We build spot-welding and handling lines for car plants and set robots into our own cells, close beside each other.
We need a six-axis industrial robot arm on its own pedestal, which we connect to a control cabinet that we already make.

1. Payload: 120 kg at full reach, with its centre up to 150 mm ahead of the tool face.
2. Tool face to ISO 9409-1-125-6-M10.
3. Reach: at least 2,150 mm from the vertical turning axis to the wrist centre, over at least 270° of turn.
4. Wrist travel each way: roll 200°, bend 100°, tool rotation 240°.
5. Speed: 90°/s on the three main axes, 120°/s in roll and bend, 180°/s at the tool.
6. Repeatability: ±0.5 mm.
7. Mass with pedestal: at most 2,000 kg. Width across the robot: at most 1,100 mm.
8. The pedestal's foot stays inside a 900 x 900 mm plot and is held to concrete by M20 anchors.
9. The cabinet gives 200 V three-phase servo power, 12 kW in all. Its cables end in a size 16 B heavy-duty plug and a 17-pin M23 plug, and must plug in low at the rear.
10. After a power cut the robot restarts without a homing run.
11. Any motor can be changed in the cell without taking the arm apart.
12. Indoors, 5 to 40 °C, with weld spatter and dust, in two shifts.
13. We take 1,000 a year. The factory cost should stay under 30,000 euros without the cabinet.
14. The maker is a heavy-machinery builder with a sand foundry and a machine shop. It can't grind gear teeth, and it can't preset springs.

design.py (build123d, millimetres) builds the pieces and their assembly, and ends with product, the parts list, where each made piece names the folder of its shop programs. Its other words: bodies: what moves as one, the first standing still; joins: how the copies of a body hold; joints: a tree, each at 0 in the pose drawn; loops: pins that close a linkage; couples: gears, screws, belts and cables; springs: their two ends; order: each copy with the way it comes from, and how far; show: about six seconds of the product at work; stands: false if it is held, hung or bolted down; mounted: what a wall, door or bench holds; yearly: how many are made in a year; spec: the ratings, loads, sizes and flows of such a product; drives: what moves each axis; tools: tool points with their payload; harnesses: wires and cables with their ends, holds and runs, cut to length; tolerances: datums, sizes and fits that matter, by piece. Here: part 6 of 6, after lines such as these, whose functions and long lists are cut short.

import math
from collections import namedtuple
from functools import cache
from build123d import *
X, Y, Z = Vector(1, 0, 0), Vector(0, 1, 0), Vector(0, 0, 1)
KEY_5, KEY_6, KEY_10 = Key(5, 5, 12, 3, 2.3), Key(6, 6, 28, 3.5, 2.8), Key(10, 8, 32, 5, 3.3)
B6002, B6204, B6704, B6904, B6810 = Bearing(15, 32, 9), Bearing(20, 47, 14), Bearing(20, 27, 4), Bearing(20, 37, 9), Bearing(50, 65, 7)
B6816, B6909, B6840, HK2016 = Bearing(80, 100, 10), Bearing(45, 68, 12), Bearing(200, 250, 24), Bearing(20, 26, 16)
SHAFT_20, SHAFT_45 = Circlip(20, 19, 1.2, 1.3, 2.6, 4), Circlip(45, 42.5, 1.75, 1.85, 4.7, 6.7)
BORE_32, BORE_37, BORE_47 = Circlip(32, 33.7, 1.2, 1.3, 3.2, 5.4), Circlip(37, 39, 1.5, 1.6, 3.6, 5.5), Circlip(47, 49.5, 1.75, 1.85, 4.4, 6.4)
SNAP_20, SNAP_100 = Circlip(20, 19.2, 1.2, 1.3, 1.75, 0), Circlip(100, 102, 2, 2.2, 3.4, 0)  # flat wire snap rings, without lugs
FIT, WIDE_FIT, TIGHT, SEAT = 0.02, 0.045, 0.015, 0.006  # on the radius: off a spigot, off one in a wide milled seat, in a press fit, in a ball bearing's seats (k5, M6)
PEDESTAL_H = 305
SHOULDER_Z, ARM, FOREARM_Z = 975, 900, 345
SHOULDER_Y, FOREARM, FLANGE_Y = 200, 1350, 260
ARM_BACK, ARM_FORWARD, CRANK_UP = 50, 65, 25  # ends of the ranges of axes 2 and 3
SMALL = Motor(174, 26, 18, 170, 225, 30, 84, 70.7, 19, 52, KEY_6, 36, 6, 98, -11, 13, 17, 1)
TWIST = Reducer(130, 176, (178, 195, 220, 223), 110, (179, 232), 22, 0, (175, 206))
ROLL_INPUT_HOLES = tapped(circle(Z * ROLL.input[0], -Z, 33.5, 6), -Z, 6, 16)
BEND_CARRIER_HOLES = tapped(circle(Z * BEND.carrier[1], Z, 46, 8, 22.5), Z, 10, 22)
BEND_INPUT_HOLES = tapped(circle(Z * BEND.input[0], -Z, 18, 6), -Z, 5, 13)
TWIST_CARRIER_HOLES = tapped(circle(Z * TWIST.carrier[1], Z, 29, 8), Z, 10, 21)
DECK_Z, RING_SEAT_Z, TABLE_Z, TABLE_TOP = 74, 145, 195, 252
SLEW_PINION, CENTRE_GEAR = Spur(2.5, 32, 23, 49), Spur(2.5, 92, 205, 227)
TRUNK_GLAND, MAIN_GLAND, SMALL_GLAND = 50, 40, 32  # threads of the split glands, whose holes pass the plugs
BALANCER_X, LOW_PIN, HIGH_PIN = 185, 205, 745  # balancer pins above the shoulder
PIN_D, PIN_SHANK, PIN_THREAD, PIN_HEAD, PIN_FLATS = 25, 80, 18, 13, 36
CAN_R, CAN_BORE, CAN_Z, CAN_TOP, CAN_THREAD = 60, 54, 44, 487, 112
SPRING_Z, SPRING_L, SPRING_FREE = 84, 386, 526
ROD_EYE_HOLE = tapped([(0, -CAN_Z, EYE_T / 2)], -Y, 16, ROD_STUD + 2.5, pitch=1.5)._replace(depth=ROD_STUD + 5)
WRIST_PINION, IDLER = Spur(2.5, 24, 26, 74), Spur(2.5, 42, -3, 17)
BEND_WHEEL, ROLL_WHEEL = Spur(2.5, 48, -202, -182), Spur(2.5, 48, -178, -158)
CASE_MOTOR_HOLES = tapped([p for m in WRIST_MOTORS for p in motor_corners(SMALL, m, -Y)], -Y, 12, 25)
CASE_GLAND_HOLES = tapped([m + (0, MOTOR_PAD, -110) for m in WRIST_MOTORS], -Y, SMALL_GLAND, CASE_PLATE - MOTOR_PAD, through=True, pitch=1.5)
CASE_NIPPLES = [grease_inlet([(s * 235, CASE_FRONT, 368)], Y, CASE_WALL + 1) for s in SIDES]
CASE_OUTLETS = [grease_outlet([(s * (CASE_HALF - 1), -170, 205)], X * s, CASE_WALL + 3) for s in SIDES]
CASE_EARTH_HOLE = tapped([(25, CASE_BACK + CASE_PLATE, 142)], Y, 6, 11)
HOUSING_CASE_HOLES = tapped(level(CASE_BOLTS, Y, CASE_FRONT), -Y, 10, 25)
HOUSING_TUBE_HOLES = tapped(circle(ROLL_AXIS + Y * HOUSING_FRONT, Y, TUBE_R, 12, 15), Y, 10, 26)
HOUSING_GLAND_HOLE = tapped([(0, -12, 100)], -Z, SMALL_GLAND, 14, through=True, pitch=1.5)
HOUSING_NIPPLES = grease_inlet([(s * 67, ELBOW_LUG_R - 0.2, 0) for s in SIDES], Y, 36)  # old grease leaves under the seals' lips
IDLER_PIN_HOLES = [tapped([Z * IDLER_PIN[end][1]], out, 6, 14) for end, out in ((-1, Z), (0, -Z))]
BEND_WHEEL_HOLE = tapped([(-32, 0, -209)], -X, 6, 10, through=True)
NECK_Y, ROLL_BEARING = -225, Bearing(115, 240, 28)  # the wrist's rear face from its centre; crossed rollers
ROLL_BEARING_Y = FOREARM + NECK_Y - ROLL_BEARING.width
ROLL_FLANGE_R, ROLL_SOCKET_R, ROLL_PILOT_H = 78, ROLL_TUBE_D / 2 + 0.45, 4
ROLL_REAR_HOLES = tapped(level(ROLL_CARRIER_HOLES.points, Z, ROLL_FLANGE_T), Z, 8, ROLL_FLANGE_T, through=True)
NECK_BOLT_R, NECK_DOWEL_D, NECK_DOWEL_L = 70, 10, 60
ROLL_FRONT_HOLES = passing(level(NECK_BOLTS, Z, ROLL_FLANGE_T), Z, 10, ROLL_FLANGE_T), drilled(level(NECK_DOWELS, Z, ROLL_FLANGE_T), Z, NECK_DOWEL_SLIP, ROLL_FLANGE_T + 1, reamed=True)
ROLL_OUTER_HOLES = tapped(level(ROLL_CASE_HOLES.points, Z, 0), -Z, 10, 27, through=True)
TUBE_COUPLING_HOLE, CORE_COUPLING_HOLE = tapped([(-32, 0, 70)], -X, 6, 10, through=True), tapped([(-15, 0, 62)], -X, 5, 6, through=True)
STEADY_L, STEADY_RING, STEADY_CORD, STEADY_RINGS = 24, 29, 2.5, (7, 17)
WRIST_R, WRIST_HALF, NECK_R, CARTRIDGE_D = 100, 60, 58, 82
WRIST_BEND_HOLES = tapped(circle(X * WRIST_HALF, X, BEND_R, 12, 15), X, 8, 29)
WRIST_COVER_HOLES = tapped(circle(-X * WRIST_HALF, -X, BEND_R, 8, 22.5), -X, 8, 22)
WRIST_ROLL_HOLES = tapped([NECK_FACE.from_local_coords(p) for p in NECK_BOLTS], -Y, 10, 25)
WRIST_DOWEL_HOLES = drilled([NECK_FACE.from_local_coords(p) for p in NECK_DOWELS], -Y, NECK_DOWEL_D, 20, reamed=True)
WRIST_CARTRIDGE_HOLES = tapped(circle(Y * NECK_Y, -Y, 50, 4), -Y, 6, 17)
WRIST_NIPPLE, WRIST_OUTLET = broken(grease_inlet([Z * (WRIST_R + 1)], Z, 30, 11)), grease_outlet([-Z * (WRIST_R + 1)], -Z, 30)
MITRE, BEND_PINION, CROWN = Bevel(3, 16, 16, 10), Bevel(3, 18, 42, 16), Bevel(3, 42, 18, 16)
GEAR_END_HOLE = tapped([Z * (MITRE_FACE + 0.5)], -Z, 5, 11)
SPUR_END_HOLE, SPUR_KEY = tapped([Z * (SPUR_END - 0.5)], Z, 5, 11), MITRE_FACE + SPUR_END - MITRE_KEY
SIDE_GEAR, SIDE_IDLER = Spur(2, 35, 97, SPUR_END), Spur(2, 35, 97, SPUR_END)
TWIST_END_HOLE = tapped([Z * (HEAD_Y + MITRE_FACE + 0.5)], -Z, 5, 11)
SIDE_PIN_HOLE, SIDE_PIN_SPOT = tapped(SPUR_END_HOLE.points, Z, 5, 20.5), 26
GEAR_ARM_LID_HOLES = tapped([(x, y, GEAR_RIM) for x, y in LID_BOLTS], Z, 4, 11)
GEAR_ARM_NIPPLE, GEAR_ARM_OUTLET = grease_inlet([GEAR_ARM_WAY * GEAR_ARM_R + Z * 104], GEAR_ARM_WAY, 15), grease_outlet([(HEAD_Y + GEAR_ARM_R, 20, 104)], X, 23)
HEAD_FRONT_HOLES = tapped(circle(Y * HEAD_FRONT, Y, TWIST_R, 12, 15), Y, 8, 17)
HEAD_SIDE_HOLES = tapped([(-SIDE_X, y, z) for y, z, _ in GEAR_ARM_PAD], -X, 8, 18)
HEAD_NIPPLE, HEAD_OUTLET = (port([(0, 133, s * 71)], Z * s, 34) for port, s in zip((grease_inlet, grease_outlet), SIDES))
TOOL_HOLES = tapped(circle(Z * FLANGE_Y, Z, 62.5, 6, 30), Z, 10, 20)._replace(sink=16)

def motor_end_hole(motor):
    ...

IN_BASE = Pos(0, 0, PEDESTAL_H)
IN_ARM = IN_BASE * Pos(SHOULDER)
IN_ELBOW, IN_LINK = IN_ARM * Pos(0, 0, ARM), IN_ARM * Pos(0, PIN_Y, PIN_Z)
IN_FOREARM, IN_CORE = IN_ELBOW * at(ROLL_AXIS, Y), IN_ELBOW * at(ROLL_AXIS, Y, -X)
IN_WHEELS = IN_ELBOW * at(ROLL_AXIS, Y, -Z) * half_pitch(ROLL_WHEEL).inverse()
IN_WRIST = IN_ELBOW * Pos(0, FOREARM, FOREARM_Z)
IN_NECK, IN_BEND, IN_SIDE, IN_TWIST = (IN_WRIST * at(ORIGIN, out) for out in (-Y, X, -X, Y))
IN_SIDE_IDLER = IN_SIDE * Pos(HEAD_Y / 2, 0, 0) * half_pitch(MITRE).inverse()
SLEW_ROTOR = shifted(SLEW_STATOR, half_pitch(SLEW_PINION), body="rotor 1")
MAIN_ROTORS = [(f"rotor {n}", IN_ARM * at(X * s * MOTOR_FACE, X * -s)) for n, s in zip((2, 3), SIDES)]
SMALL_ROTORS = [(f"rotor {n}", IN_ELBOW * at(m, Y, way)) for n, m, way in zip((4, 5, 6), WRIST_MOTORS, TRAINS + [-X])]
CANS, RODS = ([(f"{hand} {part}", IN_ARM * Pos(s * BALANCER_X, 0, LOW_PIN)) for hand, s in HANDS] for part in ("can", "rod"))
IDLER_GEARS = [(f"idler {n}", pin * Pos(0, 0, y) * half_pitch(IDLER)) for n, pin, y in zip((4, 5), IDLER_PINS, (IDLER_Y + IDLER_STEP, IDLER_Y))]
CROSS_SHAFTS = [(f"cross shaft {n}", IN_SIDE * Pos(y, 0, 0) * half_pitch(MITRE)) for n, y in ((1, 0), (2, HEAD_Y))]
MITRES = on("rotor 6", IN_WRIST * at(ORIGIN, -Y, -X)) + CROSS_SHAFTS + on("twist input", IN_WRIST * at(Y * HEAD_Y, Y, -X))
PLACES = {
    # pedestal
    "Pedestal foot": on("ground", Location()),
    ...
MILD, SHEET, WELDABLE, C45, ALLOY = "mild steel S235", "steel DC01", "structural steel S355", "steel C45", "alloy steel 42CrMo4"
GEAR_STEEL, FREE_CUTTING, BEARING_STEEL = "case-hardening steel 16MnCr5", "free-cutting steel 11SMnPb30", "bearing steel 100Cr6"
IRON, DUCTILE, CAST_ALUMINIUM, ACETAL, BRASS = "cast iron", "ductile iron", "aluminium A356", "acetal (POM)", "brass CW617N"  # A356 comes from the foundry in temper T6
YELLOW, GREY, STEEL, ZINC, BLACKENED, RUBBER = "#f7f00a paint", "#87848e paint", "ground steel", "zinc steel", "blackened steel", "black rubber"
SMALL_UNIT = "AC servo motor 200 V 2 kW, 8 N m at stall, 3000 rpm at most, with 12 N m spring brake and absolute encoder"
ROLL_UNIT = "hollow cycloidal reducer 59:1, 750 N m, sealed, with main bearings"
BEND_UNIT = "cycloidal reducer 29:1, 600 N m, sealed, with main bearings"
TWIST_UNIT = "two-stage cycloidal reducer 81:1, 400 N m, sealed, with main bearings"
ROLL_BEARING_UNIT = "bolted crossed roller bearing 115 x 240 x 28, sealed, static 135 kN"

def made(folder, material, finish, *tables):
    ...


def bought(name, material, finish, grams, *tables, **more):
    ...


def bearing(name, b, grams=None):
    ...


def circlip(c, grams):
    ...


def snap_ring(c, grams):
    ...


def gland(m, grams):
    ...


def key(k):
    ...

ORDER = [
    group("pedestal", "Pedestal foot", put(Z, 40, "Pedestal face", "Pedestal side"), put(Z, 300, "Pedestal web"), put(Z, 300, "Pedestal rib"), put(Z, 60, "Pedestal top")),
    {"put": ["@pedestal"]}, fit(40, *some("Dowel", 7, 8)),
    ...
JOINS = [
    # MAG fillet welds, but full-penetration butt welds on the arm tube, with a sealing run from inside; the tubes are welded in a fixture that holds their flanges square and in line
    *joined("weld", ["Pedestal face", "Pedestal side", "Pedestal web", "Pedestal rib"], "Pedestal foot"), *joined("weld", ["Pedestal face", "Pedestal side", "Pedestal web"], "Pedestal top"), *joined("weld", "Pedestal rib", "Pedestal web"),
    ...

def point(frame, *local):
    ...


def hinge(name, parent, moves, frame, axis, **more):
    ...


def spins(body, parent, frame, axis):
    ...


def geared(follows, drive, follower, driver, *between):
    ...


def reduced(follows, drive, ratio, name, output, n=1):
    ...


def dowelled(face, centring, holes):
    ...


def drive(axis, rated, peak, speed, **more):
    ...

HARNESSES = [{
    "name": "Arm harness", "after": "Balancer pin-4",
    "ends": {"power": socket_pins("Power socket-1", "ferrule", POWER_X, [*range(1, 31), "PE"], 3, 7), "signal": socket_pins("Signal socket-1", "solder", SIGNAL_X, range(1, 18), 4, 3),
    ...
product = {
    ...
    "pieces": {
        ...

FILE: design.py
        "Balancer piston": made("balancer_piston", IRON, STEEL, (False, 20, 1.5, 61, SPRING_Z)),
        "Guide tube": made("guide_tube", MILD, STEEL),
        "Balancer eye": made("balancer_eye", WELDABLE, YELLOW),
        "Rod eye": made("rod_eye", WELDABLE, YELLOW, ROD_EYE_HOLE),
        "Eye bush": bought("wrapped composite bush 25 x 28 x 40", "bronze", "bronze", 35),
        "Balancer pin": made("balancer_pin", ALLOY, ZINC, (True, 16, 2, -PIN_SHANK - PIN_THREAD, -PIN_SHANK - 4)),
        # upper arm and the gears of axes 4 and 5
        "Elbow housing": made("elbow_housing", CAST_ALUMINIUM, YELLOW, HOUSING_CASE_HOLES, HOUSING_TUBE_HOLES, HOUSING_GLAND_HOLE, HOUSING_NIPPLES),
        "Gear case": made("gear_case", CAST_ALUMINIUM, YELLOW, CASE_MOTOR_HOLES, CASE_GLAND_HOLES, CASE_EARTH_HOLE, *CASE_NIPPLES, *CASE_OUTLETS),
        "Gear case screw": {"bought": "ISO4762 M10x130", "finish": ZINC},
        "Wrist cable gland": gland(SMALL_GLAND, 32),
        "Wrist motor stator": bought(SMALL_UNIT, "steel", "#55555c paint", 11000),
        "Wrist motor rotor": bought(SMALL_UNIT, "steel", STEEL, 3200, motor_end_hole(SMALL)),
        "Wrist motor brake": bought(SMALL_UNIT, "steel", ZINC, 2500),
        "Wrist motor encoder": bought(SMALL_UNIT, "aluminium", "black plastic", 350),
        "Wrist encoder cap": bought(SMALL_UNIT, "PBT-GF30", "#e60808 plastic", 200),
        "Wrist motor key": key(KEY_6),
        "Wrist motor screw, thread lock": {"bought": "ISO4762 M12x40", "finish": ZINC},
        "Wrist pinion": made("wrist_pinion", GEAR_STEEL, STEEL),
        "Gear washer": bought("countersunk shaft end washer M6 x 28", "steel", BLACKENED, 16),
        "Gear washer screw, thread lock": {"bought": "ISO10642 M6x16", "finish": ZINC},
        "Idler pin": made("idler_pin", ALLOY, STEEL, *IDLER_PIN_HOLES),
        "Idler spacer": made("idler_spacer", FREE_CUTTING, STEEL),
        "Idler bearing inner ring": bearing("ball bearing 6204-2RS", B6204),
        "Idler bearing outer ring": bearing("ball bearing 6204-2RS", B6204),
        "Idler circlip": circlip(BORE_47, 6.5),
        "Idler gear": made("idler_gear", GEAR_STEEL, STEEL),
        "Roll wheel": made("roll_wheel", GEAR_STEEL, STEEL),
        "Roll wheel screw, thread lock": {"bought": "ISO4762 M6x25", "finish": ZINC},
        "Bend wheel": made("bend_wheel", GEAR_STEEL, STEEL, BEND_WHEEL_HOLE),
        "Wheel bearing inner ring": bearing("ball bearing 61816-2RS", B6816),
        "Wheel bearing outer ring": bearing("ball bearing 61816-2RS", B6816),
        "Wheel snap ring": snap_ring(SNAP_100, 16),
        "Roll reducer case": bought(ROLL_UNIT, "steel", YELLOW, 8000),
        "Roll reducer carrier": bought(ROLL_UNIT, "steel", BLACKENED, 6500),
        "Roll reducer input": bought(ROLL_UNIT, "steel", STEEL, 2000, ROLL_INPUT_HOLES),
        "Roll carrier screw": {"bought": "ISO4762 M8x80", "finish": ZINC},
        # forearm
        "Arm tube": made("arm_tube", WELDABLE, YELLOW),
        "Tube flange": made("tube_flange", WELDABLE, YELLOW),
        "Tube root screw": {"bought": "ISO4762 M10x65", "finish": ZINC},
        "Tube end screw": {"bought": "ISO4762 M10x40", "finish": ZINC},
        "Roll bearing inner ring": bought(ROLL_BEARING_UNIT, BEARING_STEEL, STEEL, 2800),
        "Roll bearing outer ring": bought(ROLL_BEARING_UNIT, BEARING_STEEL, YELLOW, 4000, ROLL_OUTER_HOLES),
        "Roll tube": made("roll_tube", WELDABLE, STEEL),
        "Rear roll flange": made("rear_roll_flange", WELDABLE, STEEL, ROLL_REAR_HOLES),
        "Roll spline": made("roll_spline", ALLOY, STEEL),
        "Front roll flange": made("front_roll_flange", C45, STEEL),
        "Wrist neck dowel": {"bought": f"ISO2338 {NECK_DOWEL_D}x{NECK_DOWEL_L}"},
        "Wrist neck screw, thread lock": {"bought": "ISO4762 M10x65", "finish": ZINC},
        "Bend tube": made("bend_tube", C45, STEEL),
        "Tube collar": made("tube_collar", C45, STEEL),
        "Steady bearing inner ring": bearing("ball bearing 61704-2RS", B6704),
        "Steady bearing outer ring": bearing("ball bearing 61704-2RS", B6704),
        "Steady carrier": made("steady_carrier", FREE_CUTTING, STEEL),
        "Steady O-ring": {"bought": f"ORING {STEADY_RING}x{STEADY_CORD}", "material": "rubber NBR"},
        "Steady circlip": snap_ring(SNAP_20, 1),
        "Tube coupling": made("tube_coupling", C45, STEEL, TUBE_COUPLING_HOLE),
        "Tube key": key(KEY_6),
        "Tube set screw, thread lock": {"bought": "ISO4026 M6x8"},
        "Core shaft": made("core_shaft", C45, STEEL),
        "Core coupling": made("core_coupling", C45, STEEL, CORE_COUPLING_HOLE),
        "Core key": key(KEY_6),
        "Core set screw, thread lock": {"bought": "ISO4026 M5x5"},
        # wrist
        "Wrist housing": made("wrist_housing", CAST_ALUMINIUM, YELLOW, WRIST_BEND_HOLES, WRIST_COVER_HOLES, WRIST_ROLL_HOLES, WRIST_CARTRIDGE_HOLES, WRIST_NIPPLE, WRIST_OUTLET),
        "Bevel cartridge": made("bevel_cartridge", C45, STEEL),
        "Cartridge shim": made("cartridge_shim", SHEET, STEEL),
        "Cartridge screw": {"bought": "ISO4762 M6x25", "finish": ZINC},
        "Bend pinion": made("bend_pinion", GEAR_STEEL, STEEL),
        "Pinion bearing inner ring": bearing("ball bearing 61909-2RS", B6909),
        "Pinion bearing outer ring": bearing("ball bearing 61909-2RS", B6909),
        "Pinion circlip": circlip(SHAFT_45, 8),
        "Crown gear": made("crown_gear", GEAR_STEEL, STEEL),
        "Crown shim": made("crown_shim", SHEET, STEEL),
        "Crown gear screw, thread lock": {"bought": "ISO10642 M5x20", "finish": ZINC},
        "Bend reducer case": bought(BEND_UNIT, "steel", YELLOW, 4500),
        "Bend reducer carrier": bought(BEND_UNIT, "steel", BLACKENED, 3600, BEND_CARRIER_HOLES),
        "Bend reducer input": bought(BEND_UNIT, "steel", STEEL, 600, BEND_INPUT_HOLES),
        "Bend case screw": {"bought": "ISO4762 M8x35", "finish": ZINC},
        "Twist shaft": made("twist_shaft", GEAR_STEEL, STEEL, GEAR_END_HOLE),
        "Needle bearing": bought("drawn cup needle bearing HK2016, 20 x 26 x 16", BEARING_STEEL, STEEL, 19),
        "Twist shaft bearing inner ring": bearing("ball bearing 61904-2RS", B6904),
        "Twist shaft bearing outer ring": bearing("ball bearing 61904-2RS", B6904),
        "Twist shaft circlip": circlip(SHAFT_20, 1.3),
        "Twist shaft spacer": made("twist_shaft_spacer", FREE_CUTTING, STEEL),
        "Pinion bore circlip": circlip(BORE_37, 3.7),
        "Mitre gear": bought("mitre gear, module 3, 16 teeth, bore 15 with keyway, case-hardened and lapped in pairs, quality 7", GEAR_STEEL, STEEL, 124),
        "Mitre shim": bought("shim ring 15 x 21, steel, DIN 988, picked from 0.3 to 0.7 thick", "steel", STEEL, 0.7),
        "Gear key": key(KEY_5),
        "Shaft washer": bought("countersunk shaft end washer M5 x 20", "steel", BLACKENED, 6),
        "Shaft washer screw, thread lock": {"bought": "ISO10642 M5x12", "finish": ZINC},
        "Cross shaft": made("cross_shaft", ALLOY, STEEL, GEAR_END_HOLE, SPUR_END_HOLE),
        "Cross bearing inner ring": bearing("ball bearing 6002-2RS", B6002),
        "Cross bearing outer ring": bearing("ball bearing 6002-2RS", B6002),
        "Wrist side cover": made("wrist_side_cover", "aluminium 6061-T6", YELLOW),
        "Side cover screw": {"bought": "ISO4762 M8x35", "finish": ZINC},
        "Gear arm bearing inner ring": bearing("ball bearing 61810-2RS", B6810),
        "Gear arm bearing outer ring": bearing("ball bearing 61810-2RS", B6810),
        "Gear arm": made("gear_arm", CAST_ALUMINIUM, YELLOW, GEAR_ARM_LID_HOLES, GEAR_ARM_NIPPLE, GEAR_ARM_OUTLET),
        "Gear arm screw": {"bought": "ISO4762 M8x35", "finish": ZINC},
        "Side gear": made("side_gear", GEAR_STEEL, STEEL),
        "Side idler": made("side_idler", GEAR_STEEL, STEEL),
        "Side idler circlip": circlip(BORE_32, 2.2),
        "Side idler pin": made("side_idler_pin", ALLOY, STEEL, SIDE_PIN_HOLE),
        "Gear arm lid": made("gear_arm_lid", MILD, YELLOW),
        "Gear arm lid screw, thread lock": {"bought": "ISO10642 M4x12", "finish": ZINC},
        "Wrist head": made("wrist_head", DUCTILE, YELLOW, HEAD_FRONT_HOLES, HEAD_SIDE_HOLES, HEAD_NIPPLE, HEAD_OUTLET),
        "Wrist head screw, thread lock": {"bought": "ISO4762 M10x30", "finish": ZINC},
        "Twist reducer case": bought(TWIST_UNIT, "steel", YELLOW, 3000),
        "Twist reducer carrier": bought(TWIST_UNIT, "steel", BLACKENED, 3200, TWIST_CARRIER_HOLES),
        "Twist reducer input": bought(TWIST_UNIT, "steel", STEEL, 120, TWIST_END_HOLE),
        "Twist case screw": {"bought": "ISO4762 M8x30", "finish": ZINC},
        "Tool flange": made("tool_flange", C45, YELLOW, TOOL_HOLES),
        "Tool flange dowel": {"bought": "ISO2338 8x20"},
        "Tool flange screw, thread lock": {"bought": "ISO4762 M10x25", "finish": YELLOW},
        "Flange lid": made("flange_lid", MILD, YELLOW),
        "Grease nipple": bought("grease nipple M6, DIN 71412 A", "steel", ZINC, 3, (True, 6, 1, -5, 0)),
        "Grease outlet plug": bought("taper screw plug DIN906 M8x1, steel, hexagon socket 4", "steel", ZINC, 2.5, (True, 8, 1, -8, 0)),
    },
    "bodies": {body: [f"{name}-{n + 1}" for name, entries in PLACES.items() for n, entry in enumerate(entries) if entry[0] == body]
               for body in dict.fromkeys(entry[0] for entries in PLACES.values() for entry in entries)},
    "joins": JOINS,
    # The controller keeps the ranges. Buffers stand just past both ends of axes 1 and 2, axis 3 up, and both ends of the parallelogram.
    "joints": [
        hinge("axis 1", "ground", "turret", IN_BASE * Pos(0, 0, TABLE_Z), Z, range=[-150, 150]),
        hinge("axis 2", "turret", "lower arm", IN_ARM, -X, range=[-ARM_BACK, ARM_FORWARD]),
        # The crank sets the forearm's angle to the floor; the parallelogram lets it go right down with the lower arm forward.
        hinge("axis 3", "turret", "crank", IN_ARM, X, range=[-100, CRANK_UP], after={"axis 2": 50}),
        hinge("elbow", "lower arm", "upper arm", IN_ELBOW, X),
        hinge("link", "crank", "link", IN_LINK, X),
        hinge("axis 4", "upper arm", "wrist", IN_FOREARM * Pos(0, 0, ROLL_BEARING_Y), Y, range=[-240, 240]),
        hinge("axis 5", "wrist", "head", IN_WRIST, X, range=[-120, 120]),
        hinge("axis 6", "head", "flange", IN_TWIST * Pos(0, 0, TWIST.carrier[1]), Y, range=[-270, 270]),
        *[hinge(body, "turret", body, place, X) for body, place in CANS],
        *[{"name": body, "type": "slide", "on": can, "moves": body, "at": point(place, 0, 0, CAN_TOP), "axis": Z} for (body, place), (can, _) in zip(RODS, CANS)],
        spins("slew input", "turret", IN_BASE * Pos(0, 0, TABLE_Z), Z),
        *[spins(body, "turret", place, axis) for (body, place), axis in zip(SLEW_ROTOR + MAIN_ROTORS, (Z, -X, X))],
        spins("roll input", "upper arm", IN_WHEELS, -Y),
        *[spins(body, "upper arm", place, -Y) for body, place in IDLER_GEARS + SMALL_ROTORS[:2]],
        spins("bend input", "wrist", IN_WRIST, X), spins("bend shaft", "wrist", IN_WRIST, -Y),
        spins("twist input", "head", MITRES[3][1], Y), spins("cross shaft 2", "head", CROSS_SHAFTS[1][1], -X), spins("side idler", "head", IN_SIDE_IDLER, -X),
        spins("cross shaft 1", "wrist", IN_WRIST, -X), spins("rotor 6", "wrist", IN_WRIST, -Y),  # its far end runs in motor 6 on the upper arm
    ],
    "loops": [{"between": ["link", "upper arm"], "at": point(IN_LINK, 0, 0, ARM), "axis": X},
              *[{"between": [body, "lower arm"], "at": point(place, 0, 0, HIGH_PIN - LOW_PIN), "axis": X} for body, place in RODS]],
    # The gears of axis 5 also turn with axis 4, and those of axis 6 with axes 4 and 5; each couple names one drive only
    "couples": [
        reduced("slew input", "axis 1", 59, "Slew", "carrier"), geared("rotor 1", "slew input", SLEW_PINION, CENTRE_GEAR, "Slew pinion-1", "Centre gear-1"),
        reduced("rotor 2", "axis 2", 161, "Swing", "carrier"), reduced("rotor 3", "axis 3", 161, "Swing", "carrier", 2),
        reduced("roll input", "axis 4", 59, "Roll", "carrier"),
        geared("idler 4", "roll input", IDLER, ROLL_WHEEL, "Idler gear-1", "Roll wheel-1"), geared("rotor 4", "idler 4", WRIST_PINION, IDLER, "Wrist pinion-1", "Idler gear-1"),
        reduced("bend input", "axis 5", -29, "Bend", "carrier"), geared("bend shaft", "bend input", BEND_PINION, CROWN, "Bend pinion-1", "Crown gear-1"),
        geared("idler 5", "bend shaft", IDLER, BEND_WHEEL, "Idler gear-2", "Bend wheel-1"), geared("rotor 5", "idler 5", WRIST_PINION, IDLER, "Wrist pinion-2", "Idler gear-2"),
        reduced("twist input", "axis 6", 81, "Twist", "carrier"), geared("cross shaft 2", "twist input", MITRE, MITRE, "Mitre gear-3", "Mitre gear-4"),
        geared("side idler", "cross shaft 2", SIDE_IDLER, SIDE_GEAR, "Side idler-1", "Side gear-2"), geared("cross shaft 1", "side idler", SIDE_GEAR, SIDE_IDLER, "Side gear-1", "Side idler-1"),
        geared("rotor 6", "cross shaft 1", MITRE, MITRE, "Mitre gear-1", "Mitre gear-2"),
    ],
    "springs": [{"copy": f"{name}-{n + 1}", "from": [RODS[n][0], point(place, 0, 0, SPRING_Z)], "to": [body, point(place, 0, 0, SPRING_Z + SPRING_L)]}
                for name in ("Balancer spring", "Inner balancer spring") for n, (body, place) in enumerate(CANS)],
    # At full reach the balancers take 2,000 N m off axis 2. The motors give their rated torque up to half speed, and their rated power from there on.
    # The shafts of axes 5 and 6 pass through the joints before them, so their motors turn along with these; motor 6 also turns with axis 5
    "drives": [drive(1, 3000, 6400, 90), drive(2, 4000, 9000, 90), drive(3, 4000, 9000, 90),
               drive(4, 750, 1700, 120), drive(5, 600, 1500, 120, **{"with": "axis 4"}), drive(6, 400, 1000, 180, **{"with": "axis 4"})],
    "tools": [{"on": "Tool flange-1", "at": point(IN_WRIST, 0, FLANGE_Y, 0), "payload_kg": 120}],
    "harnesses": HARNESSES,
    "order": ORDER,
    "show": [{"move": {"axis 1": -70, "axis 2": 40, "axis 3": -30, "axis 5": -72}, "seconds": 1.6},
             {"move": {"axis 6": 120}, "seconds": 0.8},
             {"move": {"axis 1": 0, "axis 2": -15, "axis 3": 10, "axis 5": -20}, "seconds": 1.2},
             {"move": {"axis 1": 90, "axis 2": 30, "axis 3": -10, "axis 4": 120, "axis 5": 72, "axis 6": -60}, "seconds": 1.6},
             {"move": {f"axis {n}": 0 for n in range(1, 7)}, "seconds": 1.4}],
    "stands": False,
    "mounted": ["Pedestal foot-1"],
    # The holes of the wrist's dowels are placed closely from each piece's centring.
    "tolerances": {"Wrist housing": dowelled(Y * NECK_Y + Z * 82, Y * (NECK_Y + 20) + Z * CARTRIDGE_D / 2, WRIST_DOWEL_HOLES),
                   "Front roll flange": dowelled(X * 60, (ROLL_BEARING.bore / 2 - FIT, 0, -ROLL_PILOT_H / 2), ROLL_FRONT_HOLES[1])},
    "spec": {"grams": 1770000, "size": [990, None, PEDESTAL_H + 2362], "volts": 200, "watts": 12000, "mates": [["Tool flange-1", "PCD 125"]]},
}
